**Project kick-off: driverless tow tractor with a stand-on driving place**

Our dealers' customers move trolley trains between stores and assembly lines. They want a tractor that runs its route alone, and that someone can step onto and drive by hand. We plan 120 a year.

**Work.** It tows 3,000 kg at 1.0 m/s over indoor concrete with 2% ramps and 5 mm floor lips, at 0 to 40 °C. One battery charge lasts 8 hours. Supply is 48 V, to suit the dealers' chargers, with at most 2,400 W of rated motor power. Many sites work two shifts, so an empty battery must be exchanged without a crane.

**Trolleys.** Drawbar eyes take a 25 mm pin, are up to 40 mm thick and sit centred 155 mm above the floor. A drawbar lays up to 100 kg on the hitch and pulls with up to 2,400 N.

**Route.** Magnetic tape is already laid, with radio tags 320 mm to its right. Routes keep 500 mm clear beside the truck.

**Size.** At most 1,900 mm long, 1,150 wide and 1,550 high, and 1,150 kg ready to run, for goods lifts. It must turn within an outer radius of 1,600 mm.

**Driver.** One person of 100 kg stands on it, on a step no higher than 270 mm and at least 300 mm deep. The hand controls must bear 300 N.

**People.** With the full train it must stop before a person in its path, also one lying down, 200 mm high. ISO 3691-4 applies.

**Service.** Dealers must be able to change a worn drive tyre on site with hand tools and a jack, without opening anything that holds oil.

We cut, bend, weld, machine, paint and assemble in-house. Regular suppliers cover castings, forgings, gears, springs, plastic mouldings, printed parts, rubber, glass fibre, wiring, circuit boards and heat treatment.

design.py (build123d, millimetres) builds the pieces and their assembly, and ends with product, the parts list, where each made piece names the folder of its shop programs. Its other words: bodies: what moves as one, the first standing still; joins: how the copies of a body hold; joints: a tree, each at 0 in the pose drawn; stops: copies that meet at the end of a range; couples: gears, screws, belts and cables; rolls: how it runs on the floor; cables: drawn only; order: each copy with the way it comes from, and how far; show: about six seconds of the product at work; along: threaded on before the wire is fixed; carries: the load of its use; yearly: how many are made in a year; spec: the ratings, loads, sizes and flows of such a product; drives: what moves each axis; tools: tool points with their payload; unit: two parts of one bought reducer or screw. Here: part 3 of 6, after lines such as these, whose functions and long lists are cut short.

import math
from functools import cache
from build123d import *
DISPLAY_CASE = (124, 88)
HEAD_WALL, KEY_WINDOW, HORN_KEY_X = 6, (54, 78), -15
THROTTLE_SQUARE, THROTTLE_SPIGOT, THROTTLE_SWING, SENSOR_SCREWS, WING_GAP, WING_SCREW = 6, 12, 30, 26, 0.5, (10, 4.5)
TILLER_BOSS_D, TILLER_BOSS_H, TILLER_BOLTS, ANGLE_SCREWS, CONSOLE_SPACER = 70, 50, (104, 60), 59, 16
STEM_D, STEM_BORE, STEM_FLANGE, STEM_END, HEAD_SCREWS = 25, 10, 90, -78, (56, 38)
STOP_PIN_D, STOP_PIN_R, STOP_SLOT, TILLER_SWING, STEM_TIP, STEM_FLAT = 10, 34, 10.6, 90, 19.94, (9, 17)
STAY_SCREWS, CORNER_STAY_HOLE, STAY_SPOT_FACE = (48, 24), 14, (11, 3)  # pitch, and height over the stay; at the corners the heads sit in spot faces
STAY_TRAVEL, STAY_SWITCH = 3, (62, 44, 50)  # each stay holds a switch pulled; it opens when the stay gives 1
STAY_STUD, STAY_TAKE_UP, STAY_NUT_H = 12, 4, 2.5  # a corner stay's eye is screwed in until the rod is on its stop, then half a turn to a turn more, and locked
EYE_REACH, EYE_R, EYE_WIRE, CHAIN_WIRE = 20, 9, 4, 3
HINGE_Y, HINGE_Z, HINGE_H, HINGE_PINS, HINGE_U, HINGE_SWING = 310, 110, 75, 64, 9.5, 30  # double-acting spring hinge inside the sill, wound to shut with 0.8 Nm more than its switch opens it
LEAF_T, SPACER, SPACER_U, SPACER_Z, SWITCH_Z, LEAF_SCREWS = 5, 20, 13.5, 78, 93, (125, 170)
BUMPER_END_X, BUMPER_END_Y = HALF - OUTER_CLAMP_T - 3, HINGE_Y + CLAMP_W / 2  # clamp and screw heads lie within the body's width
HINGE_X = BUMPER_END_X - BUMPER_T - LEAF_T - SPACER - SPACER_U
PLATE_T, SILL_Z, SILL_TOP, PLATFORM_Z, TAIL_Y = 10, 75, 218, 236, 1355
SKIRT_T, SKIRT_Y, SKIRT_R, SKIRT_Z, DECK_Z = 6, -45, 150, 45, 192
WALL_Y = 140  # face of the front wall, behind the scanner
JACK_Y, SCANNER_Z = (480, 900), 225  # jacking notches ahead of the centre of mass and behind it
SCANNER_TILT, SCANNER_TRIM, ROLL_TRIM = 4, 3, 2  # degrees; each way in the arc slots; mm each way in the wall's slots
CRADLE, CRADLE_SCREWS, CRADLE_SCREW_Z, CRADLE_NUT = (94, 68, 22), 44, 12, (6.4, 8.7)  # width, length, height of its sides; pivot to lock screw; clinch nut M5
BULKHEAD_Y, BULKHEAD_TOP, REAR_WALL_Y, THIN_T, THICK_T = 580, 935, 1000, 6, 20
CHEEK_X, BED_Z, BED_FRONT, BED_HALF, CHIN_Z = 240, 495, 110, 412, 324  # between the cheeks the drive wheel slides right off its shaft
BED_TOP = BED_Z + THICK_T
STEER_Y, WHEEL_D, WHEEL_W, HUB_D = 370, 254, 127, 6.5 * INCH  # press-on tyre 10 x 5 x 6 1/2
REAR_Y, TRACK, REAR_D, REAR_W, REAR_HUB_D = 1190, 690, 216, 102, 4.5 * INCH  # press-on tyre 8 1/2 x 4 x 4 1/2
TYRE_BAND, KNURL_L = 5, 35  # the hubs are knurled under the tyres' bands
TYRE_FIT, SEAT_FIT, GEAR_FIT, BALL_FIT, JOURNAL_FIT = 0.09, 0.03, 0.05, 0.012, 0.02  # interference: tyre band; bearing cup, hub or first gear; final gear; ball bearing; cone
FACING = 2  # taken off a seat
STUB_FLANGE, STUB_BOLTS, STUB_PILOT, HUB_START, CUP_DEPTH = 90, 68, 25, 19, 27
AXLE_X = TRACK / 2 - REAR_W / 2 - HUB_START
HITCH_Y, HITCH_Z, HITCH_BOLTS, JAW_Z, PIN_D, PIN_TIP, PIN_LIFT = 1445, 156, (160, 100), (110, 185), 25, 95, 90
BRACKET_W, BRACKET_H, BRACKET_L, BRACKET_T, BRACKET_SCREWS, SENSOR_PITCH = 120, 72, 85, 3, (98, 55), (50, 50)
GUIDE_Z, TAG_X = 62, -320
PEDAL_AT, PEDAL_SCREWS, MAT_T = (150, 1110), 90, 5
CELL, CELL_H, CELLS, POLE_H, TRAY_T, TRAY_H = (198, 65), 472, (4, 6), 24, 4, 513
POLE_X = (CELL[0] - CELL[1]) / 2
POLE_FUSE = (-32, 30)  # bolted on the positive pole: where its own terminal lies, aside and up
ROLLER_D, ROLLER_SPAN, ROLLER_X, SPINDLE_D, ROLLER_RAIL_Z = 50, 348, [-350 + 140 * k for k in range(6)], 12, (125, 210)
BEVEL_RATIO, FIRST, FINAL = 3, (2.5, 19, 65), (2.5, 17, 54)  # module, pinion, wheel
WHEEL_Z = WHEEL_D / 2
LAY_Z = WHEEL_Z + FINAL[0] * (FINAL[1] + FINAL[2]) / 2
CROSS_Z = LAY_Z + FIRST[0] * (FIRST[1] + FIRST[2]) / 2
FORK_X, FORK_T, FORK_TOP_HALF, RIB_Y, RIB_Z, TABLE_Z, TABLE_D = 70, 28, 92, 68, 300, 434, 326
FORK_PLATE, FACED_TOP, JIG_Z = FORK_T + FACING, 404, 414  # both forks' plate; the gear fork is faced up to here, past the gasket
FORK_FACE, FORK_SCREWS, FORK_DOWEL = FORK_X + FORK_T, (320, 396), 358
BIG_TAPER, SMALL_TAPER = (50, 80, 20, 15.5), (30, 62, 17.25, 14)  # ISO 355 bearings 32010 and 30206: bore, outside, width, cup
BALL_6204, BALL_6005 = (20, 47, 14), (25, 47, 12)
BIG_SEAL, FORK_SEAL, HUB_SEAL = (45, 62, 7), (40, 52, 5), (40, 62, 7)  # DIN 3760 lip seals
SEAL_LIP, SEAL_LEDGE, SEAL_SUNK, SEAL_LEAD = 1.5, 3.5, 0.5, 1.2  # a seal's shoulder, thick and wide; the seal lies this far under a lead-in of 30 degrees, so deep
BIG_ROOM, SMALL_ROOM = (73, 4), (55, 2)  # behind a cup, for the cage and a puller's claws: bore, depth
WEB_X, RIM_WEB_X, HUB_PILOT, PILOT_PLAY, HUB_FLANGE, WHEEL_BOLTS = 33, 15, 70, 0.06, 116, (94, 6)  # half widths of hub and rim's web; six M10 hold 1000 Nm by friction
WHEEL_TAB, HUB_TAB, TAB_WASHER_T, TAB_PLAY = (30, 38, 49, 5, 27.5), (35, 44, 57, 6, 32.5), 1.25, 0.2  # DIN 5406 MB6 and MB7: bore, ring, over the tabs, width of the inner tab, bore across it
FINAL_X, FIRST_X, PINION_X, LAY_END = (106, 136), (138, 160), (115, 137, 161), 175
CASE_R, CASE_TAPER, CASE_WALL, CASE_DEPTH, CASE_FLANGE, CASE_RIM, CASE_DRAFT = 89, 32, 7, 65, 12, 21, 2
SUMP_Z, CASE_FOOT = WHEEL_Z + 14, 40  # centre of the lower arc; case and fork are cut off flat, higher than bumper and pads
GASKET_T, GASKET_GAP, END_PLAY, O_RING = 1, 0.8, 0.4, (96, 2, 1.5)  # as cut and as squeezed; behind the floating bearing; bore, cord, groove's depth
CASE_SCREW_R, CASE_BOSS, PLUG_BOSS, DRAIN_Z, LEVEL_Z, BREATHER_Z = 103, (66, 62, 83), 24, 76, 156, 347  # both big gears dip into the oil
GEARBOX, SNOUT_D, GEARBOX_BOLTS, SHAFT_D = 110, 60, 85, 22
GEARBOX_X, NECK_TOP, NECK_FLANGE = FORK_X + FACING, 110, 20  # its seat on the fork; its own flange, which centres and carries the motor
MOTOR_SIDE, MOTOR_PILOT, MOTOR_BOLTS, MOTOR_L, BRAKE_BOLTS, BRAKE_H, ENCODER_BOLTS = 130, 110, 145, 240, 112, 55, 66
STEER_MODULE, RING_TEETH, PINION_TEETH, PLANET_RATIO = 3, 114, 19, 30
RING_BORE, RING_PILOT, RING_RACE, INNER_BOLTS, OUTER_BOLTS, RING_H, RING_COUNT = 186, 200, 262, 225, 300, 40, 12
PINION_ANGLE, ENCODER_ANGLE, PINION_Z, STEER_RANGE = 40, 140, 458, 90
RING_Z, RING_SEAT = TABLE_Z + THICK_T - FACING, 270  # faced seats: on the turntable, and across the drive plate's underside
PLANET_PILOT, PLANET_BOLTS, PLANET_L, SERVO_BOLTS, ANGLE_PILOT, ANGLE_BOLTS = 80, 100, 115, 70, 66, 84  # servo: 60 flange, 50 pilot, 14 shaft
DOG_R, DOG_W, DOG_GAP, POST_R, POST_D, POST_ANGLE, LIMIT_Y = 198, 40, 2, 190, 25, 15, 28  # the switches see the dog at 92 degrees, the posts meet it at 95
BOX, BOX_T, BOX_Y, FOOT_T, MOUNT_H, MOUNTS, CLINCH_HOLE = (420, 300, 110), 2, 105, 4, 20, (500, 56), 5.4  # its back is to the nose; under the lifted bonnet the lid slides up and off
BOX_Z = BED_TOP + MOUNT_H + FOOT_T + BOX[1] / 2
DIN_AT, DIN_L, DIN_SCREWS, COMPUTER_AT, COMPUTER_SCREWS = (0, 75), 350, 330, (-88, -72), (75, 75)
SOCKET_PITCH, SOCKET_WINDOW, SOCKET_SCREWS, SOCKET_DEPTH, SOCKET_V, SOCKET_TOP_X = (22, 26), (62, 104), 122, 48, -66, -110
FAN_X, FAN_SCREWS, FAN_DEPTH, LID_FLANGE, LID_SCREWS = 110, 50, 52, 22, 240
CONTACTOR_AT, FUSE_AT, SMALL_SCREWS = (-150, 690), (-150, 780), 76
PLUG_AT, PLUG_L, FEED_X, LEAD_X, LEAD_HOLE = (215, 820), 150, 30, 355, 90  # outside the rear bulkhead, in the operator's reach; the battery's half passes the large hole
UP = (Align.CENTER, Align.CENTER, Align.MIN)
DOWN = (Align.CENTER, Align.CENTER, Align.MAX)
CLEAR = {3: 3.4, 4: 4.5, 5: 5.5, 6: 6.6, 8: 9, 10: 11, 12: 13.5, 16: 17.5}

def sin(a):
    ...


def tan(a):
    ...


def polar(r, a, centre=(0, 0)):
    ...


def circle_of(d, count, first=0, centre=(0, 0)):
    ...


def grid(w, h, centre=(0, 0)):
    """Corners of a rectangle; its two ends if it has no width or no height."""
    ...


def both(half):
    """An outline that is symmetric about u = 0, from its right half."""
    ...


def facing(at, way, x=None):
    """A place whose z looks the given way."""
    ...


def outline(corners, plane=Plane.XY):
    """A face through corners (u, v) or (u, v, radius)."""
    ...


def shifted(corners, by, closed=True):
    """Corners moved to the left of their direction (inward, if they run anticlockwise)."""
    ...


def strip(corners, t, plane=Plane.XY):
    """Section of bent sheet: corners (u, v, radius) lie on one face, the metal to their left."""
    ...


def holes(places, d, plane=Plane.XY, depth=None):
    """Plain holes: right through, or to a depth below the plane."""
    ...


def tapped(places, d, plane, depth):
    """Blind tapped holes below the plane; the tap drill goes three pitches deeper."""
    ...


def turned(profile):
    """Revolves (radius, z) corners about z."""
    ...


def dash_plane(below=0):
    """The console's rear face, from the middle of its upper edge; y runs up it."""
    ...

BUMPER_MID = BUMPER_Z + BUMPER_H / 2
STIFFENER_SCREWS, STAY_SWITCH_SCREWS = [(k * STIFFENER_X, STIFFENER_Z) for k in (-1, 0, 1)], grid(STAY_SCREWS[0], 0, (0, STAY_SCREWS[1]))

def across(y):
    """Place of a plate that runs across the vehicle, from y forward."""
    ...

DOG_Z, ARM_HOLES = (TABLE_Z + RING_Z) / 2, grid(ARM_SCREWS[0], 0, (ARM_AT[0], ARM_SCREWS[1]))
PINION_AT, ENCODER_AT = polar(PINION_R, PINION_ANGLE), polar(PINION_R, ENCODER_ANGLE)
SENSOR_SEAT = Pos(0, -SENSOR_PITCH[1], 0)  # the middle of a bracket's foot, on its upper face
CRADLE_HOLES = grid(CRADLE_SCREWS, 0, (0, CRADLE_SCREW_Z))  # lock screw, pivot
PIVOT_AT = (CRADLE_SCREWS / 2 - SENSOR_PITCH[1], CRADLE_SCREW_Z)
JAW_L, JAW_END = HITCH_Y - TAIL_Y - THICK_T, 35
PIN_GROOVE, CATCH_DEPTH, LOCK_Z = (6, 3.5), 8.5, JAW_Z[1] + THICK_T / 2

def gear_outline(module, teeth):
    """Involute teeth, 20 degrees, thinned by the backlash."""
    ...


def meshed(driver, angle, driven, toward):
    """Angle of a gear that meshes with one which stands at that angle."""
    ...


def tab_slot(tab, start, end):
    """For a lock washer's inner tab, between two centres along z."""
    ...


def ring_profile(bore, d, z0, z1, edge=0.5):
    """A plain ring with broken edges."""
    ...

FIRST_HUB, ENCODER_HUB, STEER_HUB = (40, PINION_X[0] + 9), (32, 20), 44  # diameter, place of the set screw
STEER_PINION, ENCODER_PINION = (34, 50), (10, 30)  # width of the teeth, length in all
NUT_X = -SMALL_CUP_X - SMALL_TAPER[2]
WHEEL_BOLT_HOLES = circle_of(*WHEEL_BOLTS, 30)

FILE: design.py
def drive_rim_profile():
    r, w, bore = (HUB_D + TYRE_FIT) / 2, WHEEL_W / 2, HUB_PILOT / 2
    half = [(bore, RIM_WEB_X - 1), (bore + 1, RIM_WEB_X), (r - 18, RIM_WEB_X), (r - 10, w), (r - 1, w), (r, w - 3)]
    return [*((u, -z) for u, z in half), *reversed(half)]


def make_drive_rim():
    """Carries the press-on tyre. With the plain fork off, it is unbolted and slides off over hub nut and sleeve; the gear case stays shut."""
    with BuildPart() as rim:
        turned(drive_rim_profile())
        holes(WHEEL_BOLT_HOLES, CLEAR[10])
    return rim.part


CASE_LEAN = math.degrees(math.asin(CASE_TAPER / (CROSS_Z - LAY_Z)))


def case_shape(r, plane=Plane.XY):
    """Outline round the three shafts, r from the sump's centre and the layshaft, with a flat foot."""
    knee, brow = polar(r, CASE_LEAN, (0, LAY_Z)), polar(r - CASE_TAPER, CASE_LEAN, (0, CROSS_Z))
    with BuildSketch(plane) as shape:
        with BuildLine():
            ThreePointArc((-r, SUMP_Z), (0, SUMP_Z - r), (r, SUMP_Z))
            ThreePointArc(brow, (0, CROSS_Z + r - CASE_TAPER), (-brow[0], brow[1]))
            for side in (1, -1):
                Line((side * r, SUMP_Z), (side * r, LAY_Z))
                RadiusArc((side * r, LAY_Z), (side * knee[0], knee[1]), -side * r)
                Line((side * knee[0], knee[1]), (side * brow[0], brow[1]))
        make_face()
        with Locations((0, CASE_FOOT)):
            Rectangle(2 * r, r, align=(Align.CENTER, Align.MAX), mode=Mode.SUBTRACT)
    return shape.sketch


CASE_SCREWS = both([polar(CASE_SCREW_R, -62, (0, SUMP_Z)), polar(CASE_SCREW_R, -20, (0, SUMP_Z)), (CASE_SCREW_R, 180), polar(CASE_SCREW_R, CASE_LEAN, (0, LAY_Z)),
                    polar(CASE_SCREW_R - 0.7 * CASE_TAPER, CASE_LEAN, (0, LAY_Z + 0.7 * (CROSS_Z - LAY_Z))), polar(CASE_SCREW_R - CASE_TAPER, 55, (0, CROSS_Z))])
CASE_DOWELS = [(CASE_SCREW_R, 156), (-CASE_SCREW_R, 212)]
CASE_PLUGS = [(0, DRAIN_Z), (0, LEVEL_Z), (0, BREATHER_Z)]
CASE_TOP, SPOT_FACE = CASE_DEPTH + CASE_WALL + 1, 1.5
CASE_SEAT = LAY_END - FORK_FACE - GASKET_GAP + END_PLAY


def case_room(stock=0):
    """The gear case's hollow, with that stock left on the faces that are machined."""
    d, low, _ = CASE_BOSS
    with BuildPart() as room:
        extrude(case_shape(CASE_R + stock * tan(CASE_DRAFT), Plane.XY.offset(-stock)), CASE_DEPTH + stock, taper=CASE_DRAFT)
        fillet(room.edges().group_by(Axis.Z)[-1], 3.5)
        with Locations((0, LAY_Z, low - stock)):
            Cone(d / 2 - stock / 2, d / 2 + 2, CASE_DEPTH - low + stock + 1, align=UP, mode=Mode.SUBTRACT)
        fillet(room.faces().filter_by(Plane.XY).sort_by(Axis.Z)[-1].inner_wires()[0].edges(), 2.5)
    return room.part


def case_body(stock=0):
    d, _, high = CASE_BOSS
    with BuildPart() as case:
        extrude(case_shape(CASE_R + CASE_WALL), CASE_TOP, taper=CASE_DRAFT)
        fillet(case.edges().group_by(Axis.Z)[-1], 10)
        extrude(case_shape(CASE_R + CASE_RIM + stock * tan(CASE_DRAFT), Plane.XY.offset(-stock)), CASE_FLANGE + stock, taper=CASE_DRAFT)
        with Locations((0, LAY_Z, CASE_TOP - 1)):
            Cone(d / 2 + 3, d / 2, high - CASE_TOP + 1, align=UP)
        with Locations(Plane.XY.offset(CASE_TOP - 1)), Locations(*CASE_PLUGS):
            Cone(PLUG_BOSS / 2 + 1, PLUG_BOSS / 2, high - CASE_TOP + 1, align=UP)
        for z in (CASE_FLANGE, CASE_TOP):
            fillet(case.faces().filter_by(Plane.XY).filter_by_position(Axis.Z, z - 0.5, z + 0.5)[0].inner_wires().edges(), 3)
    return case.part


def make_gear_case():
    inside = Plane(facing((0, 0, 0), (0, 0, -1), (-1, 0, 0)))
    with BuildPart() as case:
        add(case_body())
        add(case_room(), mode=Mode.SUBTRACT)
        holes([(0, LAY_Z)], BALL_6204[1], inside, CASE_SEAT)  # H7: this bearing floats
        holes([(0, LAY_Z)], 36, inside, CASE_SEAT + 1)
        holes(CASE_SCREWS, CLEAR[6])
        holes(CASE_SCREWS, 12, Plane.XY.offset(CASE_TOP), CASE_TOP - CASE_FLANGE + SPOT_FACE)
        holes(CASE_DOWELS, 6)
        holes(CASE_PLUGS, 12)
        holes(CASE_PLUGS, 20, Plane.XY.offset(CASE_BOSS[2]), SPOT_FACE)
    return case.part


def make_case_gasket():
    with BuildPart() as gasket:
        extrude(case_shape(CASE_R + CASE_RIM), GASKET_T)
        extrude(case_shape(CASE_R), GASKET_T, mode=Mode.SUBTRACT)
        holes(CASE_SCREWS + CASE_DOWELS, CLEAR[6])
    return gasket.part


GEARBOX_SCREWS = circle_of(GEARBOX_BOLTS, 4, 45, (0, CROSS_Z))
JIG_HOLES, PLAIN_JIG_HOLES, TABLE_JIG_HOLES = [(u, JIG_Z) for u in (-48, -16, 16, 48)], [(0, 84), (0, 200)], circle_of(220, 4)  # for the welding jig and the mill
RIB_HOLE = 20
PLAIN_SCREWS, PLAIN_DOWELS = ([p for z in heights for p in grid(2 * RIB_Y + THICK_T, 0, (0, z))] for heights in (FORK_SCREWS, [FORK_DOWEL]))


def wheel_bore(seal, cage, taper):
    """From the wheel's side: the seal's shoulder, its bore and lead-in, the cage's room and the cup's seat."""
    r, cup, mouth = seal[1] / 2, (taper[1] - SEAT_FIT) / 2, SEAL_LIP + seal[2] + SEAL_SUNK
    return Pos(0, WHEEL_Z) * lathe_part((0, 0), (r - SEAL_LEDGE, 0), (r - SEAL_LEDGE, SEAL_LIP), (r, SEAL_LIP), (r, mouth - SEAL_LEAD), (r + SEAL_LEAD * tan(30), mouth), (cage[0] / 2, mouth),
                                        (cage[0] / 2, mouth + cage[1]), (cup, mouth + cage[1]), (cup, FORK_PLATE), (0, FORK_PLATE))


def make_gear_fork():
    """Fork plate that carries the gears; z = 0 faces the wheel."""
    r, face = CASE_R + CASE_RIM + 2, Plane.XY.offset(FORK_T)
    with BuildPart() as plate:
        extrude(outline(both([(r, CASE_FOOT, 65), (r, LAY_Z + 50, 60), (FORK_TOP_HALF, TABLE_Z)])), FORK_PLATE)
        extrude(outline(both([(2 * r, 0), (2 * r, FACED_TOP)]), face), FACING, mode=Mode.SUBTRACT)
        add(wheel_bore(BIG_SEAL, BIG_ROOM, BIG_TAPER), mode=Mode.SUBTRACT)
        holes([(0, LAY_Z)], BALL_6204[1] - BALL_FIT, face, BALL_6204[2])
        holes([(0, LAY_Z)], 36, face, BALL_6204[2] + 1)
        holes([(0, CROSS_Z)], SNOUT_D)
        holes([(0, CROSS_Z)], GEARBOX + 2, Plane.XY.offset(FACING), FACING)
        holes(GEARBOX_SCREWS + JIG_HOLES, CLEAR[8])
        tapped(CASE_SCREWS, 6, face, 16)
        holes(CASE_DOWELS, 6, face, 18)
    return plate.part


def make_plain_fork():
    """Fork plate on the far side; it is unscrewed to change the wheel. z = 0 faces the wheel."""
    with BuildPart() as plate:
        extrude(outline(both([(52, WHEEL_Z - 56, 40), (FORK_TOP_HALF + 4, RIB_Z, 40), (FORK_TOP_HALF + 4, TABLE_Z - 15, 10)])), FORK_PLATE)
        holes(PLAIN_SCREWS, CLEAR[10])
        holes(PLAIN_DOWELS, 8)
        holes(PLAIN_JIG_HOLES, CLEAR[8])
        add(wheel_bore(FORK_SEAL, SMALL_ROOM, SMALL_TAPER), mode=Mode.SUBTRACT)
    return plate.part


def rib_outline(stock=0):
    """With that stock on the edge that carries the plain fork, which is milled in the welded fork."""
    half = [(FORK_X, RIB_Z), (FORK_X, TABLE_Z - 10), (FORK_X - 10, TABLE_Z)]
    return outline([*half, (10 - FORK_X, TABLE_Z), (-FORK_X - stock, TABLE_Z - 10 - stock), (-FORK_X - stock, RIB_Z)])


def make_fork_rib():
    with BuildPart() as rib:
        extrude(rib_outline(), THICK_T)
        edge = Plane((-FORK_X, 0, THICK_T / 2), x_dir=(0, 1, 0), z_dir=(-1, 0, 0))
        tapped([(z, 0) for z in FORK_SCREWS], 10, edge, RIB_HOLE)
        holes([(FORK_DOWEL, 0)], 8, edge, RIB_HOLE)
    return rib.part


def make_turntable():
    """The outer ring lies on a faced seat, round a register; the motor passes the opening and doesn't touch it."""
    with BuildPart() as table:
        Cylinder(TABLE_D / 2, RING_Z - TABLE_Z, align=UP)
        extrude(outline(both([(DOG_W / 2, -DOG_R, 2), (DOG_W / 2, 0)])), RING_Z - TABLE_Z)  # dog for stops and switches
        Cylinder(RING_RACE / 2, THICK_T, align=UP)
        with BuildSketch():
            RectangleRounded(2 * RIB_Y, 2 * RIB_Y, 12)
        extrude(amount=THICK_T, mode=Mode.SUBTRACT)
        holes(circle_of(OUTER_BOLTS, RING_COUNT, 15), CLEAR[10])
        holes(TABLE_JIG_HOLES, CLEAR[8])
    return table.part


POST_L = BED_Z - TABLE_Z


def stop_post_profile():
    r = POST_D / 2
    return [(0, -POST_L), (r - 1, -POST_L), (r, 1 - POST_L), (r, -0.5), (r - 0.5, 0), (0, 0)]


def make_stop_post():
    with BuildPart() as post:
        turned(stop_post_profile())
        tapped([(0, 0)], 12, Plane.XY, 24)
    return post.part


# ---------------------------------------------------------------- Rear wheels (z outward from the axle plate)
HUB_END = HUB_START + REAR_W
CONE_Z = (HUB_START + CUP_DEPTH - SMALL_TAPER[2], HUB_END - CUP_DEPTH + SMALL_TAPER[2])  # back faces of the two cones
STUB_END = CONE_Z[1] + 10
STUB_SLOT = (WHEEL_TAB, CONE_Z[1] - 1, STUB_END + 4)  # 13 tabs and 4 slots set the play in steps of 0.03


def stub_axle_profile():
    pilot, flange, seal, j, end = STUB_PILOT / 2 - 0.02, STUB_FLANGE / 2, HUB_SEAL[0] / 2, SMALL_TAPER[0] / 2, STUB_END
    return [(0, -6), (pilot - 0.5, -6), (pilot, -5.5), (pilot, 0), (flange - 0.5, 0), (flange, 0.5), (flange, 15), (flange - 1, 16), (seal, 16), (seal, CONE_Z[0] - 1), (seal - 0.5, CONE_Z[0]),
            (j, CONE_Z[0]), (j, end - 1), (j - 1, end), (0, end)]


def make_stub_axle():
    with BuildPart() as axle:
        turned(stub_axle_profile())
        holes(circle_of(STUB_BOLTS, 4, 45), 10)
        extrude(tab_slot(*STUB_SLOT), 6, mode=Mode.SUBTRACT)
    return axle.part


def rear_hub_profile():
    r, cup, mid = (REAR_HUB_D + TYRE_FIT) / 2, (SMALL_TAPER[1] - SEAT_FIT) / 2, HUB_START + REAR_W / 2
    half = [(cup - 4, REAR_W / 2 - CUP_DEPTH), (cup, REAR_W / 2 - CUP_DEPTH), (cup, REAR_W / 2 - 0.5), (cup + 0.5, REAR_W / 2), (r - 1, REAR_W / 2), (r, REAR_W / 2 - 3)]
    return [*((u, mid - z) for u, z in half), *((u, mid + z) for u, z in reversed(half))]


def make_rear_hub():
    with BuildPart() as hub:
        turned(rear_hub_profile())
    return hub.part


def hub_cap_profile():
    r = SMALL_TAPER[1] / 2 + 0.03
    return [(r - 3, -4.5), (r - 0.5, -4.5), (r, -4), (r, 0), (34, 0), (34, 8), (32, 10), (0, 10), (0, 8), (r - 3, 8)]


def make_hub_cap():
    with BuildPart() as cap:
        turned(hub_cap_profile())
    return cap.part


# ---------------------------------------------------------------- Standard parts
def socket_key(across_flats, top, depth):
    with BuildSketch(Plane.XY.offset(top)) as key:
        RegularPolygon(across_flats / 2, 6, major_radius=False)
    extrude(key.sketch, -depth, mode=Mode.SUBTRACT)


def shank(d, length):
    tip = min(0.6, 0.12 * d)
    return [(d / 2, 0), (d / 2, tip - length), (d / 2 - tip, -length), (0, -length)]


@cache
def cap_screw(d, length):
    head, key = {3: (5.5, 2.5), 4: (7, 3), 5: (8.5, 4), 6: (10, 5), 8: (13, 6), 10: (16, 8), 12: (18, 10)}[d]
    with BuildPart() as screw:
        turned([(0, d), (head / 2 - d / 10, d), (head / 2, 0.9 * d), (head / 2, 0), *shank(d, length)])
        socket_key(key, d, 0.55 * d)
    return screw.part


@cache
def button_screw(d, length):
    head, high, key = {4: (7.6, 2.2, 2.5), 5: (9.5, 2.75, 3), 6: (10.5, 3.3, 4), 8: (14, 4.4, 5)}[d]
    with BuildPart() as screw:
        turned([(0, high), (0.2 * head, high), (0.45 * head, 0.4 * high), (head / 2, 0.15 * high), (head / 2, 0), *shank(d, length)])
        socket_key(key * 0.95, high, 0.55 * high)
    return screw.part


@cache
def hex_head(d, length, flats, high):
    with BuildPart() as bolt:
        with BuildSketch():
            RegularPolygon(flats / 2, 6, major_radius=False)
        extrude(amount=high)
        turned([(0, 0), *shank(d, length)])
    return bolt.part


@cache
def set_screw(d, length):
    with BuildPart() as screw:
        turned([(0, 0), *shank(d, length)])
        socket_key(d / 2, 0, 0.39 * length)
    return screw.part


@cache
def tapping_screw(length):
    with BuildPart() as screw:
        turned([(0, 2.4), (1.8, 2.4), (2.75, 1.4), (2.75, 0), (1.45, 0), (1.45, 2.3 - length), (0.3, -length), (0, -length)])
    return screw.part


@cache
def hex_nut(d, flats, high):
    with BuildPart() as nut:
        with BuildSketch():
            RegularPolygon(flats / 2, 6, major_radius=False)
            Circle(d / 2, mode=Mode.SUBTRACT)
        extrude(amount=high)
    return nut.part


@cache
def lock_nut():
    """M5, with a nylon ring."""
    with BuildPart() as nut:
        add(hex_nut(5, 8, 4.7))
        turned([(2.5, 4.7), (3.75, 4.7), (3.2, 6.2), (2.5, 6.2)])
    return nut.part


@cache
def tube(bore, d, z0, z1):
    with BuildPart() as ring:
        turned([(bore / 2, z0), (d / 2, z0), (d / 2, z1), (bore / 2, z1)])
    return ring.part


@cache
def lathe_part(*profile):
    with BuildPart() as part:
        turned(list(profile))
    return part.part


@cache
def shaft_nut(d, outside, wide):
    """KM lock nut, DIN 981."""
    with BuildPart() as nut:
        turned([(d / 2, 0), (outside / 2 - 3.5, 0), (outside / 2, 2), (outside / 2, wide), (d / 2, wide)])
        with PolarLocations(outside / 2, 4):
            Box(4, 5, 20, mode=Mode.SUBTRACT)
    return nut.part


@cache
def tab_washer(size, nut):
    """MB lock washer, DIN 5406: its inner tab lies on +x, and the outer tab opposite is bent into a slot of the nut. The other tabs are drawn flat"""
    (bore, ring, outside, key, across_key), t, floor = size, TAB_WASHER_T, nut[1] / 2 - 2
    with BuildPart() as lock:
        with BuildSketch():
            Circle(ring / 2)
            with PolarLocations(outside / 4, 12, 180 + 360 / 13, 360 * 12 / 13):
                Rectangle(outside / 2, 4.6)
            Rectangle(floor + t, 4.6, align=(Align.MAX, Align.CENTER))
            Circle(bore / 2 + 0.05, mode=Mode.SUBTRACT)
            with Locations((across_key - bore / 2, 0)):
                Rectangle(4, key, align=(Align.MIN, Align.CENTER))
        extrude(amount=t)
        with Locations((-floor - t / 2, 0, t)):
            Box(t, 4.6, 4, align=UP)
    return lock.part


@cache
def parallel_key(size):
    """Lies in a keyseat along z, its underside on x = 0."""
    with BuildPart() as key:
        with BuildSketch(Plane.YZ):
            SlotOverall(size[2], size[0], rotation=90)
        extrude(amount=size[1])
    return key.part


def taper_cup(size):
    """z = 0 is the cup's back face."""
    _, outside, _, cup = size
    return lathe_part((outside / 2 - 6, 0), (outside / 2, 0), (outside / 2, cup), (outside / 2 - 2.5, cup))


def taper_cone(size, wide):
    bore, outside, total, cup = size
    race = lambda z: outside / 2 - 6.04 + 3.5 * z / cup
    return lathe_part((bore / 2, total - wide), (bore / 2 + 5, total - wide), (bore / 2 + 5, 2), (race(2), 2), (race(cup), cup), (bore / 2 + 7, cup), (bore / 2 + 7, total), (bore / 2, total))


def ball_rings(size, inner):
    bore, outside, wide = size
    return tube(bore, inner, 0, wide), tube(inner + 0.1, outside, 0, wide)


def lip_seal(size):
    bore, outside, wide = size
    return lathe_part((bore / 2, 0), (outside / 2, 0), (outside / 2, wide), (outside / 2 - 1.5, wide), (outside / 2 - 1.5, 1.5), (bore / 2 + 1.5, 1.5), (bore / 2 + 1.5, wide - 1), (bore / 2, wide - 1))


def tyre(d, wide, seat):
    r = seat / 2 + TYRE_BAND
    return lathe_part((r, -wide / 2), (r + 3, -wide / 2), (d / 2, 8 - wide / 2, 10), (d / 2, wide / 2 - 8, 10), (r + 3, wide / 2), (r, wide / 2))


def tyre_band(wide, seat):
    return lathe_part(*ring_profile(seat, seat + 2 * TYRE_BAND, -wide / 2, wide / 2))


def cable_bush(hole):
    r = hole / 2
    return lathe_part((r - 3, -6), (r, -6), (r, 0), (r + 4, 0), (r + 4, 3), (r - 3, 3))


def washer(bore, d, t):
    return lathe_part((bore / 2, 0), (d / 2, 0), (d / 2, t), (bore / 2, t))


def clinch_nut(d, hole, outside):
    return lathe_part((d / 2, -0.9), (hole / 2, -0.9), (hole / 2, 0), (outside / 2, 0), (outside / 2, 2), (d / 2, 2))


# ---------------------------------------------------------------- Bought drive parts
def slewing_outer():
    """z = 0 lies on the turntable."""
    r = RING_RACE / 2 + 0.05
    with BuildPart() as ring:
        extrude(gear_outline(STEER_MODULE, RING_TEETH).moved(Pos(0, 0, 10)), RING_H - 10)
        Cylinder(TABLE_D / 2, 10, align=UP)
        add(lathe_part((0, 0), (r, 0), (r, 16), (r + 6, 22), (r, 28), (r, RING_H), (0, RING_H)), mode=Mode.SUBTRACT)
        holes(circle_of(OUTER_BOLTS, RING_COUNT, 15), 10, Plane.XY.offset(22), 22)
    return ring.part

def slewing_inner():
    r, top = RING_RACE / 2, RING_H + 5
    with BuildPart() as ring:
        turned([(RING_BORE / 2, 5), (r, 5), (r, 16), (r + 6, 22), (r, 28), (r, top), (RING_PILOT / 2 - 0.03, top), (RING_PILOT / 2 - 0.03, top + 4), (RING_PILOT / 2 - 1, top + 5), (RING_BORE / 2, top + 5)])
        holes(circle_of(INNER_BOLTS, RING_COUNT, 15), 10, Plane.XY.offset(top), 26)
    return ring.part


def shaft_key(d, z0, z1, mode=Mode.ADD):
    """The key of a bought shaft, or its way in a hub."""
    wide = 6 if d > 17 else 5
    with Locations((d / 2 - 0.6 * wide + 0.1, 0, z0)):
        Box(wide, wide, z1 - z0, align=(Align.MIN, Align.CENTER, Align.MIN), mode=mode)


def keyed_shaft(profile, key_from, key_to, d=SHAFT_D):
    with BuildPart() as shaft:
        turned(profile)
        shaft_key(d, key_from, key_to)
    return shaft.part


def room(profile, play=0.05):
    """The hollow that a turning part of that profile runs in."""
    return lathe_part(*[(max(r, 0) if r0 else 0, z) for (r, z), (r0, _) in zip(shifted(profile, -play), profile)])


COUPLING_TOP = NECK_TOP - NECK_FLANGE
BEVEL_OUTPUT = [(0, -40), (15, -40), (15, PINION_X[0] - 4), (SHAFT_D / 2, PINION_X[0] - 4), (SHAFT_D / 2, PINION_X[2]), (0, PINION_X[2])]
BEVEL_INPUT = [(0, 16), (26, 16), (26, 34), (20, 34), (20, COUPLING_TOP), (0, COUPLING_TOP)]


def bevel_case():
    """Axes cross at the origin: the output along x, the input along z."""
    face, top = Plane.YZ.offset(GEARBOX_X), Plane.XY.offset(NECK_TOP)
    with BuildPart() as case:
        Box(GEARBOX, GEARBOX, GEARBOX)
        chamfer(case.edges(), 5)
        Cylinder(45, NECK_TOP, align=UP)
        extrude(top * motor_section(MOTOR_SIDE, 81), -NECK_FLANGE)
        holes([(0, 0)], MOTOR_PILOT, top, 6)
        holes([(0, 0)], 40.1, top, NECK_FLANGE)
        holes(circle_of(MOTOR_BOLTS, 4, 45), 8, top, NECK_FLANGE)
        with Locations(Plane.YZ):
            Cylinder(54, GEARBOX_X, align=UP)
            Cylinder(SNOUT_D / 2 - 0.02, PINION_X[0] - 1, align=UP)
        add(Plane.YZ.location * room(BEVEL_OUTPUT), mode=Mode.SUBTRACT)
        add(room(BEVEL_INPUT), mode=Mode.SUBTRACT)
        holes(circle_of(GEARBOX_BOLTS, 4, 45), 8, face, 20)
        add(face.location * tube(O_RING[0], O_RING[0] + 2.7 * O_RING[1], -O_RING[2], 0), mode=Mode.SUBTRACT)
    return case.part


def o_ring():
    """Lies round the gearbox's snout and its screws, which both pass into the oil."""
    with BuildPart() as ring:
        Torus((O_RING[0] + O_RING[1]) / 2, O_RING[1] / 2)
    return ring.part


def bevel_input():
    with BuildPart() as hub:
        turned(BEVEL_INPUT)
        holes([(0, 0)], SHAFT_D, Plane.XY.offset(COUPLING_TOP), 38)
        with Locations((0, 0, COUPLING_TOP)):  # lead-in
            Cone(SHAFT_D / 2, SHAFT_D / 2 + 1, 1, align=DOWN, mode=Mode.SUBTRACT)
        shaft_key(SHAFT_D, COUPLING_TOP - 38, COUPLING_TOP, Mode.SUBTRACT)
    return hub.part


MOTOR_ROTOR = [(0, -57), (SHAFT_D / 2, -57), (SHAFT_D / 2, 30), (36, 30), (36, 200), (9, 200), (9, MOTOR_L + 35), (5, MOTOR_L + 35), (5, MOTOR_L + BRAKE_H + 25), (0, MOTOR_L + BRAKE_H + 25)]


def motor_section(side, corner):
    with BuildSketch() as section:
        Rectangle(side, side)
        Rectangle(2 * corner, 2 * corner, rotation=45, mode=Mode.INTERSECT)
    return section.sketch


def traction_motor():
    """130 frame: flange on z = 0."""
    with BuildPart() as motor:
        extrude(motor_section(MOTOR_SIDE, 81), 12)
        extrude(motor_section(MOTOR_SIDE, 64), MOTOR_L)
        Cylinder(MOTOR_PILOT / 2 - 0.02, 5, align=DOWN)
        with Locations((82, 0, 185)):
            Box(44, 70, 70)
        add(room(MOTOR_ROTOR), mode=Mode.SUBTRACT)
        holes(circle_of(MOTOR_BOLTS, 4, 45), CLEAR[8])
        holes(circle_of(BRAKE_BOLTS, 3), 6, Plane.XY.offset(MOTOR_L), 15)
    return motor.part


BRAKE_DISC = [(0, 4), (45, 4), (45, 13), (16, 13), (16, 24), (0, 24)]
ENCODER_SCREW_Z = 9  # the disc's hub is set on the shaft's end, through a hole in the encoder's cap
ENCODER_HUB_PROFILE = [(0, 2), (10, 2), (10, 16), (20, 16), (20, 18), (10, 18), (10, 26), (0, 26)]


def traction_rotor():
    with BuildPart() as rotor:
        add(keyed_shaft(MOTOR_ROTOR, -54, -14))
        shaft_key(18, MOTOR_L + 5, MOTOR_L + 23)
    return rotor.part


def brake_disc():
    with BuildPart() as disc:
        add(bored(BRAKE_DISC, 18))
        shaft_key(18, 0, 30, Mode.SUBTRACT)
    return disc.part


def brake_body():
    with BuildPart() as brake:
        turned([(13, 0), (63.5, 0), (63.5, BRAKE_H - 2), (61.5, BRAKE_H), (13, BRAKE_H)])
        with Locations((0, 68, 26)):  # hand release
            Box(12, 12, 8)
        with Locations((0, 72, 26)):
            Cylinder(3, 70, align=UP)
        add(room(BRAKE_DISC), mode=Mode.SUBTRACT)
        holes(circle_of(BRAKE_BOLTS, 3), CLEAR[6])
        holes(grid(0, ENCODER_BOLTS), 4, Plane.XY.offset(BRAKE_H), 10)
    return brake.part


def bored(profile, d):
    return lathe_part(*[(r or d / 2, z) for r, z in profile])


def motor_encoder():
    with BuildPart() as encoder:
        Cylinder(26, 34, align=UP)
        with BuildSketch():
            SlotCenterToCenter(ENCODER_BOLTS, 14, rotation=90)
        extrude(amount=3)
        add(room(ENCODER_HUB_PROFILE), mode=Mode.SUBTRACT)
        holes([(0, 0)], 14, Plane.XY.offset(3), 3)
        holes(grid(0, ENCODER_BOLTS), CLEAR[4])
        holes([(0, ENCODER_SCREW_Z)], CLEAR[4], Plane.YZ.offset(26), 26)
    return encoder.part


def encoder_disc():
    with BuildPart() as disc:
        add(bored(ENCODER_HUB_PROFILE, 10))
        holes([(0, ENCODER_SCREW_Z)], 4, Plane.YZ.offset(10), 10)
    return disc.part


PLANET_SHOULDER, PLANET_END, END_THREAD = PINION_Z + STEER_PINION[1] - BED_TOP, -55, 19  # the end has a centre hole DIN 332 DS M8
PLANET_OUTPUT = [(0, PLANET_END), (SHAFT_D / 2, PLANET_END), (SHAFT_D / 2, PLANET_SHOULDER), (15, PLANET_SHOULDER), (15, 20), (30, 20), (30, 60), (0, 60)]
PLANET_INPUT = [(0, 60.2), (20, 60.2), (20, 70), (15, 70), (15, PLANET_L - 5), (0, PLANET_L - 5)]
SERVO_ROTOR = [(0, -30), (7, -30), (7, 15), (17, 15), (17, 85), (0, 85)]


def planet_case():
    with BuildPart() as case:
        extrude(motor_section(90, 59), 10)
        Cylinder(40, PLANET_L - 20, align=UP)
        extrude(motor_section(62, 41).moved(Pos(0, 0, PLANET_L - 20)), 20)
        Cylinder(PLANET_PILOT / 2 - 0.02, 3, align=DOWN)
        add([room(PLANET_OUTPUT), room(PLANET_INPUT)], mode=Mode.SUBTRACT)
        holes([(0, 0)], 50, Plane.XY.offset(PLANET_L), 5)
        holes([(0, 0)], 40.1, Plane.XY.offset(62), 3)
        holes(circle_of(PLANET_BOLTS, 4, 45), CLEAR[6])
        holes(circle_of(SERVO_BOLTS, 4, 45), 5, Plane.XY.offset(PLANET_L), 14)
    return case.part


def planet_output():
    with BuildPart() as shaft:
        add(keyed_shaft(PLANET_OUTPUT, PLANET_END + 3, PLANET_SHOULDER - 2))
        holes([(0, 0)], 8, Plane.XY.offset(PLANET_END + END_THREAD), END_THREAD)
    return shaft.part


def planet_input():
    with BuildPart() as hub:
        turned(PLANET_INPUT)
        holes([(0, 0)], 14, Plane.XY.offset(PLANET_L), 32)
        shaft_key(14, PLANET_L - 32, PLANET_L, Mode.SUBTRACT)
    return hub.part


def servo_motor():
    with BuildPart() as motor:
        extrude(motor_section(60, 40.5), 7)
        extrude(motor_section(60, 29.5), 125)
        Cylinder(24.98, 3, align=DOWN)
        with Locations((34, 0, 75), (34, 0, 108)):  # plugs for power and encoder
            Box(16, 20, 18)
        add(room(SERVO_ROTOR), mode=Mode.SUBTRACT)
        holes(circle_of(SERVO_BOLTS, 4, 45), CLEAR[5])
    return motor.part


ANGLE_SHAFT = [(0, -35), (5, -35), (5, 10), (18, 10), (18, 14), (0, 14)]
ANGLE_HANG, ANGLE_FLAT = -ENCODER_PINION[1] - 7, 1


def angle_encoder():
    with BuildPart() as encoder:
        turned([(0, -3), (ANGLE_PILOT / 2 - 0.03, -3), (ANGLE_PILOT / 2 - 0.03, 0), (48, 0), (48, 5), (29, 5), (29, 45), (7, 45), (7, 58), (0, 58)])
        add(room(ANGLE_SHAFT), mode=Mode.SUBTRACT)
        holes(circle_of(ANGLE_BOLTS, 3, 90), CLEAR[5])
    return encoder.part


def angle_shaft():
    with BuildPart() as shaft:
        turned(ANGLE_SHAFT)
        with Locations((5, 0, ANGLE_HANG + ENCODER_HUB[1])):  # a flat with closed ends, which the pinion's screw can't slide off
            Box(2 * ANGLE_FLAT, 10, 8, mode=Mode.SUBTRACT)
    return shaft.part


# ---------------------------------------------------------------- Bought controls and sensors
TILLER_ROTOR = [(0, -77), (14, -77), (14, -72), (22, -72), (22, -69), (14, -69), (14, -63), (0, -63)]
THROTTLE_ROTOR = [(0, 0), (5.5, 0), (5.5, 6), (8, 6), (8, 12), (5.5, 12), (5.5, 20), (0, 20)]


def tiller_sensor():
    top = -TILLER_BOSS_H
    with BuildPart() as case:
        turned([(12, STEM_END), (TILLER_BOSS_D / 2, STEM_END), (TILLER_BOSS_D / 2, top), (24, top), (24, top - 11), (12, top - 11)])
        add(room(TILLER_ROTOR), mode=Mode.SUBTRACT)
        holes(grid(ANGLE_SCREWS, 0), CLEAR[4])
    return case.part


def tiller_sensor_ring():
    with BuildPart() as ring:
        turned(TILLER_ROTOR)
        with BuildSketch(Plane.XY.offset(STEM_END)):
            Circle(10)
            split(bisect_by=Plane.YZ.offset(STEM_FLAT[0] + 0.03), keep=Keep.BOTTOM)
        extrude(amount=STEM_FLAT[1], mode=Mode.SUBTRACT)
    return ring.part


def throttle_lug(plane, swing):
    """The rotor's lug, or the track that it swings in."""
    with BuildSketch(plane) as lug:
        Polygon((0, 0), *(polar(20, a) for a in (-10 - swing, 0, 10 + swing)), align=None)
        Circle(14 + bool(swing) / 2, mode=Mode.INTERSECT)
    return lug.sketch


def throttle_sensor():
    """z = 0 bears on the head's cheek."""
    with BuildPart() as case:
        Cylinder(17, 20, align=UP)
        add(room(THROTTLE_ROTOR), mode=Mode.SUBTRACT)
        extrude(throttle_lug(Plane.XY.offset(5.9), THROTTLE_SWING), 6.2, mode=Mode.SUBTRACT)
        holes(grid(0, SENSOR_SCREWS), 3, Plane.XY.offset(7), 7)
    return case.part


def throttle_rotor():
    with BuildPart() as rotor:
        turned([(r, min(max(z, 0.5), 19.5)) for r, z in THROTTLE_ROTOR])
        extrude(throttle_lug(Plane.XY.offset(6), 0), 6)
        Box(THROTTLE_SQUARE, THROTTLE_SQUARE, 60, mode=Mode.SUBTRACT)
    return rotor.part


def key_pad():
    w, h = KEY_WINDOW
    with BuildPart() as pad:
        Box(w + 10, h + 12, 2, align=UP)
        Box(w - 1, h - 1, 6, align=DOWN)
        with GridLocations(0, 22, 1, 4):
            Box(w + 2, 14, 7, align=UP)
        chamfer(pad.edges().group_by(Axis.Z)[-1], 2)
    return pad.part


def panel_switch(*above):
    """22 mm panel switch: what stands above the panel, its threaded neck and its contact block."""
    return lathe_part((0, -48), (10, -48), (10, -16), (11, -16), (11, 0), *above)


def stop_button():
    return panel_switch((15, 0), (15, 7), (12, 8), (12, 13), (18, 15), (19.5, 29, 4), (0, 31))


def key_switch():
    with BuildPart() as switch:
        add(panel_switch((15, 0), (14, 8), (0, 8)))
        with BuildSketch(Plane.XZ), Locations((0, 22)):
            RectangleRounded(22, 30, 8)
        extrude(amount=2, both=True)
    return switch.part


def display():
    with BuildPart() as screen:
        with BuildSketch():
            RectangleRounded(*DISPLAY_CASE, 5)
        extrude(amount=18)
        Cylinder(11, 30, align=DOWN)
        with Locations((0, 0, 18)):
            Box(98, 58, 2, mode=Mode.SUBTRACT)
    return screen.part


def antenna():
    """Screwed along z into its socket; the whip rises along y."""
    with BuildPart() as whip:
        turned([(0, -6), (2.5, -6), (2.5, 0), (5.5, 0), (5.5, 36, 3), (0, 36)])
        with Locations(Pos(0, 0, 29) * Rot(-84, 0, 0)):
            Cone(4.5, 3, 72, align=UP)
    return whip.part


def sensor_block(w, d, h):
    """Hangs under a bracket's foot, z = 0."""
    with BuildPart() as sensor:
        with BuildSketch():
            RectangleRounded(w, d, 5)
        extrude(amount=-h)
        Cylinder(6, 14, align=UP)
        holes(grid(SENSOR_PITCH[0], 0), 5, Plane.XY, 10)
    return sensor.part


def scanner():
    with BuildPart() as head:
        with BuildSketch():
            RectangleRounded(76, 72, 16)
        extrude(amount=20)
        turned([(0, 20), (27, 20), (38, 62), (38, 76, 5), (0, 76)])
        with Locations((0, 26, 0)):
            Box(64, 28, 76, align=UP)
        holes(grid(SENSOR_PITCH[0], 0), 5, Plane.XY.offset(10), 10)
    return head.part


def flanged_box(base, body, screws, d, t=4):
    """A unit that is screwed down through its base plate, z = 0."""
    with BuildPart() as unit:
        with BuildSketch():
            RectangleRounded(*base, 4)
        extrude(amount=t)
        with BuildSketch():
            RectangleRounded(*body[:2], 3)
        extrude(amount=body[2])
        chamfer(unit.edges().group_by(Axis.Z)[-1], 2)
        holes(screws, CLEAR[d])
    return unit.part


def with_posts(unit, top, places, d, high):
    """The unit with its terminals or plugs."""
    with BuildPart() as whole:
        add(unit)
        with Locations(Plane.XY.offset(top)), Locations(*places):
            Cylinder(d / 2, high, align=UP)
    return whole.part


TRACTION_POSTS = {"plus": (38, 72), "minus": (-38, 72), "motor": (0, 30), "tap": (38, -20), "brake": (-38, -30), "encoder": (-38, -72), "bus": (38, -72)}
SERVO_POSTS = {"supply": (28, 45), "motor": (-28, 10), "encoder": (-28, 45), "bus": (28, -45)}
PAIR, STEERING_FUSE, CONTROL_FUSE = (grid(32, 0, (0, v)) for v in (0, -26, 26))


def fuse_block():
    """A copper bar joins the main fuse's input to the control fuse's, so no thin lead is without a fuse."""
    with BuildPart() as block:
        add(with_posts(flanged_box((92, 76), (60, 76, 30), grid(SMALL_SCREWS, 0), 5), 30, PAIR + STEERING_FUSE + CONTROL_FUSE, 14, 12))
        with Locations((*PAIR[0], 30)):
            Box(12, CONTROL_FUSE[0][1], 3, align=(Align.CENTER, Align.MIN, Align.MIN))
    return block.part


def foot_switch():
    with BuildPart() as pedal:
        with BuildSketch():
            RectangleRounded(PEDAL_SCREWS + 20, 132, 6)
        extrude(amount=4)
        extrude(outline([(-62, 0), (62, 0), (62, 14, 4), (-62, 32, 8)], Plane.YZ), 35, both=True)
        holes(grid(PEDAL_SCREWS, 0), CLEAR[6])
    return pedal.part


def battery_plug():
    with BuildPart() as plug:
        Box(PLUG_L, 56, 26, align=UP)
        chamfer(plug.edges().filter_by(Axis.X), 3)
        with Locations((28, 0, 26)):
            Box(2, 60, 3, mode=Mode.SUBTRACT)
        extrude(strip([(25, 23), (25, 50, 10), (-25, 50, 10), (-25, 23)], 5, Plane.YZ.offset(48)), 16)  # handle of the battery's half
        holes(grid(0, SMALL_SCREWS / 2), CLEAR[6])
    return plug.part


def battery_roller():
    end, collar, r = ROLLER_SPAN / 2 + PLATE_T + 2, ROLLER_SPAN / 2 - 0.25, SPINDLE_D / 2
    return lathe_part(*((u, z) for z, u in both([(end, 0), (end, r), (collar, r), (collar, 11), (collar - 3, 11), (collar - 3, ROLLER_D / 2)])))


def battery_cell():
    with BuildPart() as cell:
        Box(*CELL, CELL_H, align=UP)
        chamfer(cell.edges().group_by(Axis.Z)[-1], 2)
        with Locations((0, 0, CELL_H)):
            Cylinder(17, 20, align=UP)
            with Locations(*grid(2 * POLE_X, 0)):
                Cylinder(12, POLE_H, align=UP)
        holes(grid(2 * POLE_X, 0), 10, Plane.XY.offset(CELL_H + POLE_H), 18)
    return cell.part


def cell_link(span):
    """Insulated link with a captive bolt at each end; without a span, the lug of a lead."""
    with BuildPart() as link:
        with Locations(*grid(span, 0)):
            Cylinder(14, 16, align=UP)
            Cylinder(5, 14, align=DOWN)
        if span:
            with Locations((0, 0, 8)):
                Cylinder(6.5, span, rotation=(0, 90, 0))
    return link.part


def battery_fuse():
    x, high = POLE_FUSE
    with BuildPart() as fuse:
        add(cell_link(0))
        Box(-x, 20, 10, align=(Align.MAX, Align.CENTER, Align.MIN))
        with BuildSketch(), Locations((x, 0)):
            RectangleRounded(30, 30, 3)
        extrude(amount=high)
        holes([(x, 0)], 10, Plane.XY.offset(high), 18)
    return fuse.part


def din_rail():
    with BuildPart() as rail:
        extrude(outline(both([(13.5, 0), (13.5, 6.5), (17.5, 6.5), (17.5, 7.5), (12.5, 7.5), (12.5, 1)]), Plane.YZ), DIN_L / 2, both=True)  # EN 60715 TH 35
        holes(grid(DIN_SCREWS, 0), CLEAR[4])
    return rail.part


def din_unit(w, h, deep):
    with BuildPart() as unit:
        extrude(outline(both([(17.5, 7.5), (17.5, 6.5), (15.5, 6.5), (15.5, 3), (h / 2, 3), (h / 2, deep - 22), (h / 2 - 14, deep - 22), (h / 2 - 14, deep)]), Plane.YZ), w / 2, both=True)
    return unit.part


SOCKETS = [(i * SOCKET_PITCH[0], (j - 1.5) * SOCKET_PITCH[1]) for j in range(4) for i in (-1, 0, 1)]


def socket_plate():
    with BuildPart() as plate:
        with BuildSketch():
            RectangleRounded(SOCKET_WINDOW[0] + 12, SOCKET_SCREWS + 12, 5)
        extrude(amount=4)
        with Locations(Plane.XY.offset(-10)), Locations(*SOCKETS):
            Cylinder(7, 36, align=UP)
        holes(grid(0, SOCKET_SCREWS), CLEAR[4])
    return plate.part


def fan():
    with BuildPart() as frame:
        with BuildSketch():
            RectangleRounded(60, 60, 4)
            Circle(28, mode=Mode.SUBTRACT)
        extrude(amount=25)
        Cylinder(13, 25, align=UP)
        with Locations((0, 0, 23)), PolarLocations(0, 6, angular_range=180):  # guard
            Box(58, 2, 2, align=UP)
        with Locations((0, 0, 11)), PolarLocations(18, 7):
            Box(14, 12, 1, rotation=(40, 0, 0))
        holes(grid(FAN_SCREWS, FAN_SCREWS), CLEAR[4])
    return frame.part


def computer():
    with BuildPart() as unit:
        with BuildSketch():
            RectangleRounded(140, 104, 3)
        extrude(amount=48)
        chamfer(unit.edges().group_by(Axis.Z)[-1], 2)
        holes(grid(*COMPUTER_SCREWS), 4, Plane.XY.offset(8), 8)  # VESA 75
    return unit.part


def rubber_mount():
    with BuildPart() as mount:
        turned([(0, -14), (3, -14), (3, 0), (12.5, 0), (12.5, 2), (11, MOUNT_H / 2), (12.5, MOUNT_H - 2), (12.5, MOUNT_H), (3, MOUNT_H), (3, MOUNT_H - 10), (0, MOUNT_H - 10)])
    return mount.part


# ---------------------------------------------------------------- Bought bumper parts (hinge: x outward from its plate, z = 0 at half height)
KNUCKLE = HINGE_H / 2 - 10
HINGE_MID = HINGE_Z + HINGE_H / 2
HEEL = HINGE_U / sin(HINGE_SWING)  # reaches the hinge plate at the end of the swing


def hinge_leaf(pin, u0):
    """A leaf with the end caps and the pin of one barrel: the front one (-1) or the rear one (1)."""
    y = pin * HINGE_PINS / 2
    with BuildPart() as leaf:
        with Locations((u0, 0, 0)):
            Box(LEAF_T, HINGE_PINS - 22, HINGE_H, align=(Align.MIN, Align.CENTER, Align.CENTER))
        for z in (KNUCKLE + 0.1, -HINGE_H / 2):
            with BuildSketch(Plane.XY.offset(z)):
                with Locations((HINGE_U, y)):
                    Circle(9)
                with Locations((u0 + LEAF_T / 2, y / 2)):
                    Rectangle(LEAF_T, abs(y))
                if pin > 0:
                    add(outline([(HINGE_U, y + HEEL), (HINGE_U, y), (HINGE_U + 7, y)]))
            extrude(amount=HINGE_H / 2 - KNUCKLE - 0.1)
        with Locations((HINGE_U, y)):
            Cylinder(3, HINGE_H)
        holes([(0, z - HINGE_MID) for z in LEAF_SCREWS], 4, Plane.YZ)
    return leaf.part


def hinge_link():
    """The middle leaf, whose two barrels hold the springs."""
    y = HINGE_PINS / 2
    with BuildPart() as link:
        with BuildSketch():
            with Locations(*grid(0, HINGE_PINS, (HINGE_U, 0))):
                Circle(9)
            with Locations(((SPACER_U) / 2, 0)):
                Rectangle(SPACER_U - 2 * LEAF_T, HINGE_PINS)
            add(outline([(HINGE_U, -y - HEEL), (HINGE_U, -y), (HINGE_U + 7, -y)]))
        extrude(amount=KNUCKLE, both=True)
        holes(grid(0, HINGE_PINS, (HINGE_U, 0)), 6.1)
    return link.part


def plunger_switch():
    """Screwed through the hinge plate from inside, z = 0, until the spacer holds its plunger 0.5 past the switching point; a nut locks it. The plunger is drawn pressed."""
    reach = PLATE_T + SPACER_U
    return lathe_part((0, -48), (6, -48), (6, -42), (10, -42), (10, -9), (6, -9), (6, PLATE_T + 5), (3.5, PLATE_T + 5), (3.5, reach, 1.5), (0, reach))


def stay_switch():
    """Behind the skirt, whose face is z = 0. The rod is drawn pulled out to its stop; its stud takes an eye nut."""
    w, h, deep = STAY_SWITCH
    with BuildPart() as switch:
        with BuildSketch(Plane.XY.offset(-SKIRT_T)), Locations((0, STAY_SCREWS[1] / 2)):
            RectangleRounded(w, h, 4)
        extrude(amount=-deep)
        turned([(0, -SKIRT_T), (3.5, -SKIRT_T), (3.5, STAY_TRAVEL), (2.5, STAY_TRAVEL), (2.5, STAY_TRAVEL + STAY_STUD), (0, STAY_TRAVEL + STAY_STUD)])
        holes(STAY_SWITCH_SCREWS, 5, Plane.XY.offset(-SKIRT_T), 10)
    return switch.part


@cache
def eye_nut():
    with BuildPart() as eye:
        Cylinder(6, EYE_REACH - EYE_R + 1, align=UP)
        with Locations(Pos(0, 0, EYE_REACH) * Rot(90, 0, 0) * Rot(0, 0, 90)):
            Torus(EYE_R, EYE_WIRE / 2)
        holes([(0, 0)], 5, Plane.XY.offset(EYE_REACH), EYE_REACH)
    return eye.part


def stay_chain(span, count):
    """Welded chain along x, between the centres of two eyes."""
    start, lap = EYE_R - (EYE_WIRE + CHAIN_WIRE) / 2 - 0.25, CHAIN_WIRE - 0.6
    length = (span - 2 * start + (count - 1) * lap) / count
    with BuildPart() as link:
        with BuildSketch():
            SlotOverall(length + CHAIN_WIRE, 9 + CHAIN_WIRE)
            SlotOverall(length - CHAIN_WIRE, 9 - CHAIN_WIRE, mode=Mode.SUBTRACT)
        extrude(amount=CHAIN_WIRE / 2 - 0.2, both=True)
    with BuildPart() as chain:
        add([Pos(start + length / 2 + k * (length - lap), 0, 0) * Rot(90 * (1 - k % 2), 0, 0) * link.part for k in range(count)])
    return chain.part


# ---------------------------------------------------------------- Places
SIDES = (1, -1)  # left, right
STEER = Pos(0, STEER_Y, 0)
FLIP = Rot(180, 0, 0)
CABINET = facing((0, BOX_Y, BOX_Z), (0, 1, 0), (-1, 0, 0))
BULKHEAD = across(BULKHEAD_Y)
DASH = dash_plane().location


def seats(place, points, z=0):
    return [place * Pos(u, v, z) for u, v in points]


def sideways(side, x, y=0, z=0):
    """z looks outward on that side, y upward."""
    return facing((side * x, y, z), (side, 0, 0), (0, side, 0))


def axle(z, angle=0):
    return facing((0, STEER_Y, z), (1, 0, 0)) * Rot(0, 0, angle)


LAY_ANGLE = meshed(FINAL[2], 0, FINAL[1], 90) % (360 / FINAL[1])
WHEEL, LAYSHAFT, CROSS_SHAFT = axle(WHEEL_Z), axle(LAY_Z, LAY_ANGLE), axle(CROSS_Z, meshed(FIRST[2], LAY_ANGLE, FIRST[1], 90) % (360 / FIRST[1]))
FORK = axle(0)
CASE = FORK * Pos(0, 0, FORK_FACE + GASKET_GAP)
OIL_PLUGS = seats(CASE, CASE_PLUGS, CASE_BOSS[2] - SPOT_FACE)
PLAIN_FORK = sideways(-1, FORK_X, STEER_Y)
RING, MOTOR = STEER * Pos(0, 0, RING_Z), STEER * Pos(0, 0, CROSS_Z + NECK_TOP)
BRAKE = MOTOR * Pos(0, 0, MOTOR_L)
PLANET, ANGLE = STEER * Pos(*PINION_AT, BED_TOP), STEER * Pos(*ENCODER_AT, BED_TOP)
PLANET_TURN, ANGLE_TURN = (Rot(0, 0, meshed(RING_TEETH, 0, PINION_TEETH, a) % (360 / PINION_TEETH)) for a in (PINION_ANGLE, ENCODER_ANGLE))
STEER_GEAR, ANGLE_GEAR = PLANET * PLANET_TURN * Pos(0, 0, PINION_Z - BED_TOP), ANGLE * ANGLE_TURN * Pos(0, 0, ANGLE_HANG)
RADIAL = Rot(0, 90, 0)
REAR = [sideways(side, AXLE_X, REAR_Y, REAR_D / 2) for side in SIDES]
CONE_BACKS = [WHEEL * Pos(0, 0, NUT_X) * FLIP, *(p * Pos(0, 0, CONE_Z[1]) for p in REAR)]
BRACKETS = [Pos(0, WALL_Y, SCANNER_Z), Pos(0, WALL_Y, GUIDE_Z), Pos(TAG_X, BULKHEAD_Y, GUIDE_Z)]
GUIDE, TAG = (p * SENSOR_SEAT for p in BRACKETS[1:])
SCANNER_PIVOT = BRACKETS[0] * Pos(0, *PIVOT_AT)
SCANNER = SCANNER_PIVOT * Rot(SCANNER_TILT, 0, 0) * Pos(0, *CRADLE_HOLES[1]).inverse()
CRADLE_SEATS = [SCANNER * sideways(side, CRADLE[0] / 2, y, z) for side in SIDES for y, z in CRADLE_HOLES]
HITCH_LOCK = facing((0, HITCH_Y + JAW_END, LOCK_Z), (0, 1, 0))
PROXIMITY = [facing((0, STEER_Y - DOG_R - DOG_GAP, DOG_Z), (0, -1, 0)), *(sideways(side, DOG_R + DOG_GAP, STEER_Y + LIMIT_Y, DOG_Z) for side in SIDES)]
PROXIMITY_NUTS = [facing((0, WALL_Y, DOG_Z), (0, -1, 0)), *(sideways(side, CHEEK_X + PLATE_T, STEER_Y + LIMIT_Y, DOG_Z) for side in SIDES)]
HINGES = [Pos(side * HINGE_X, HINGE_Y, HINGE_MID) * Rot(0, 90 - 90 * side, 0) for side in SIDES]
CLAMPS = [Plane.YZ.offset(side * BUMPER_END_X).location * Pos(HINGE_Y, BUMPER_MID) for side in SIDES]  # z looks to the left on both sides
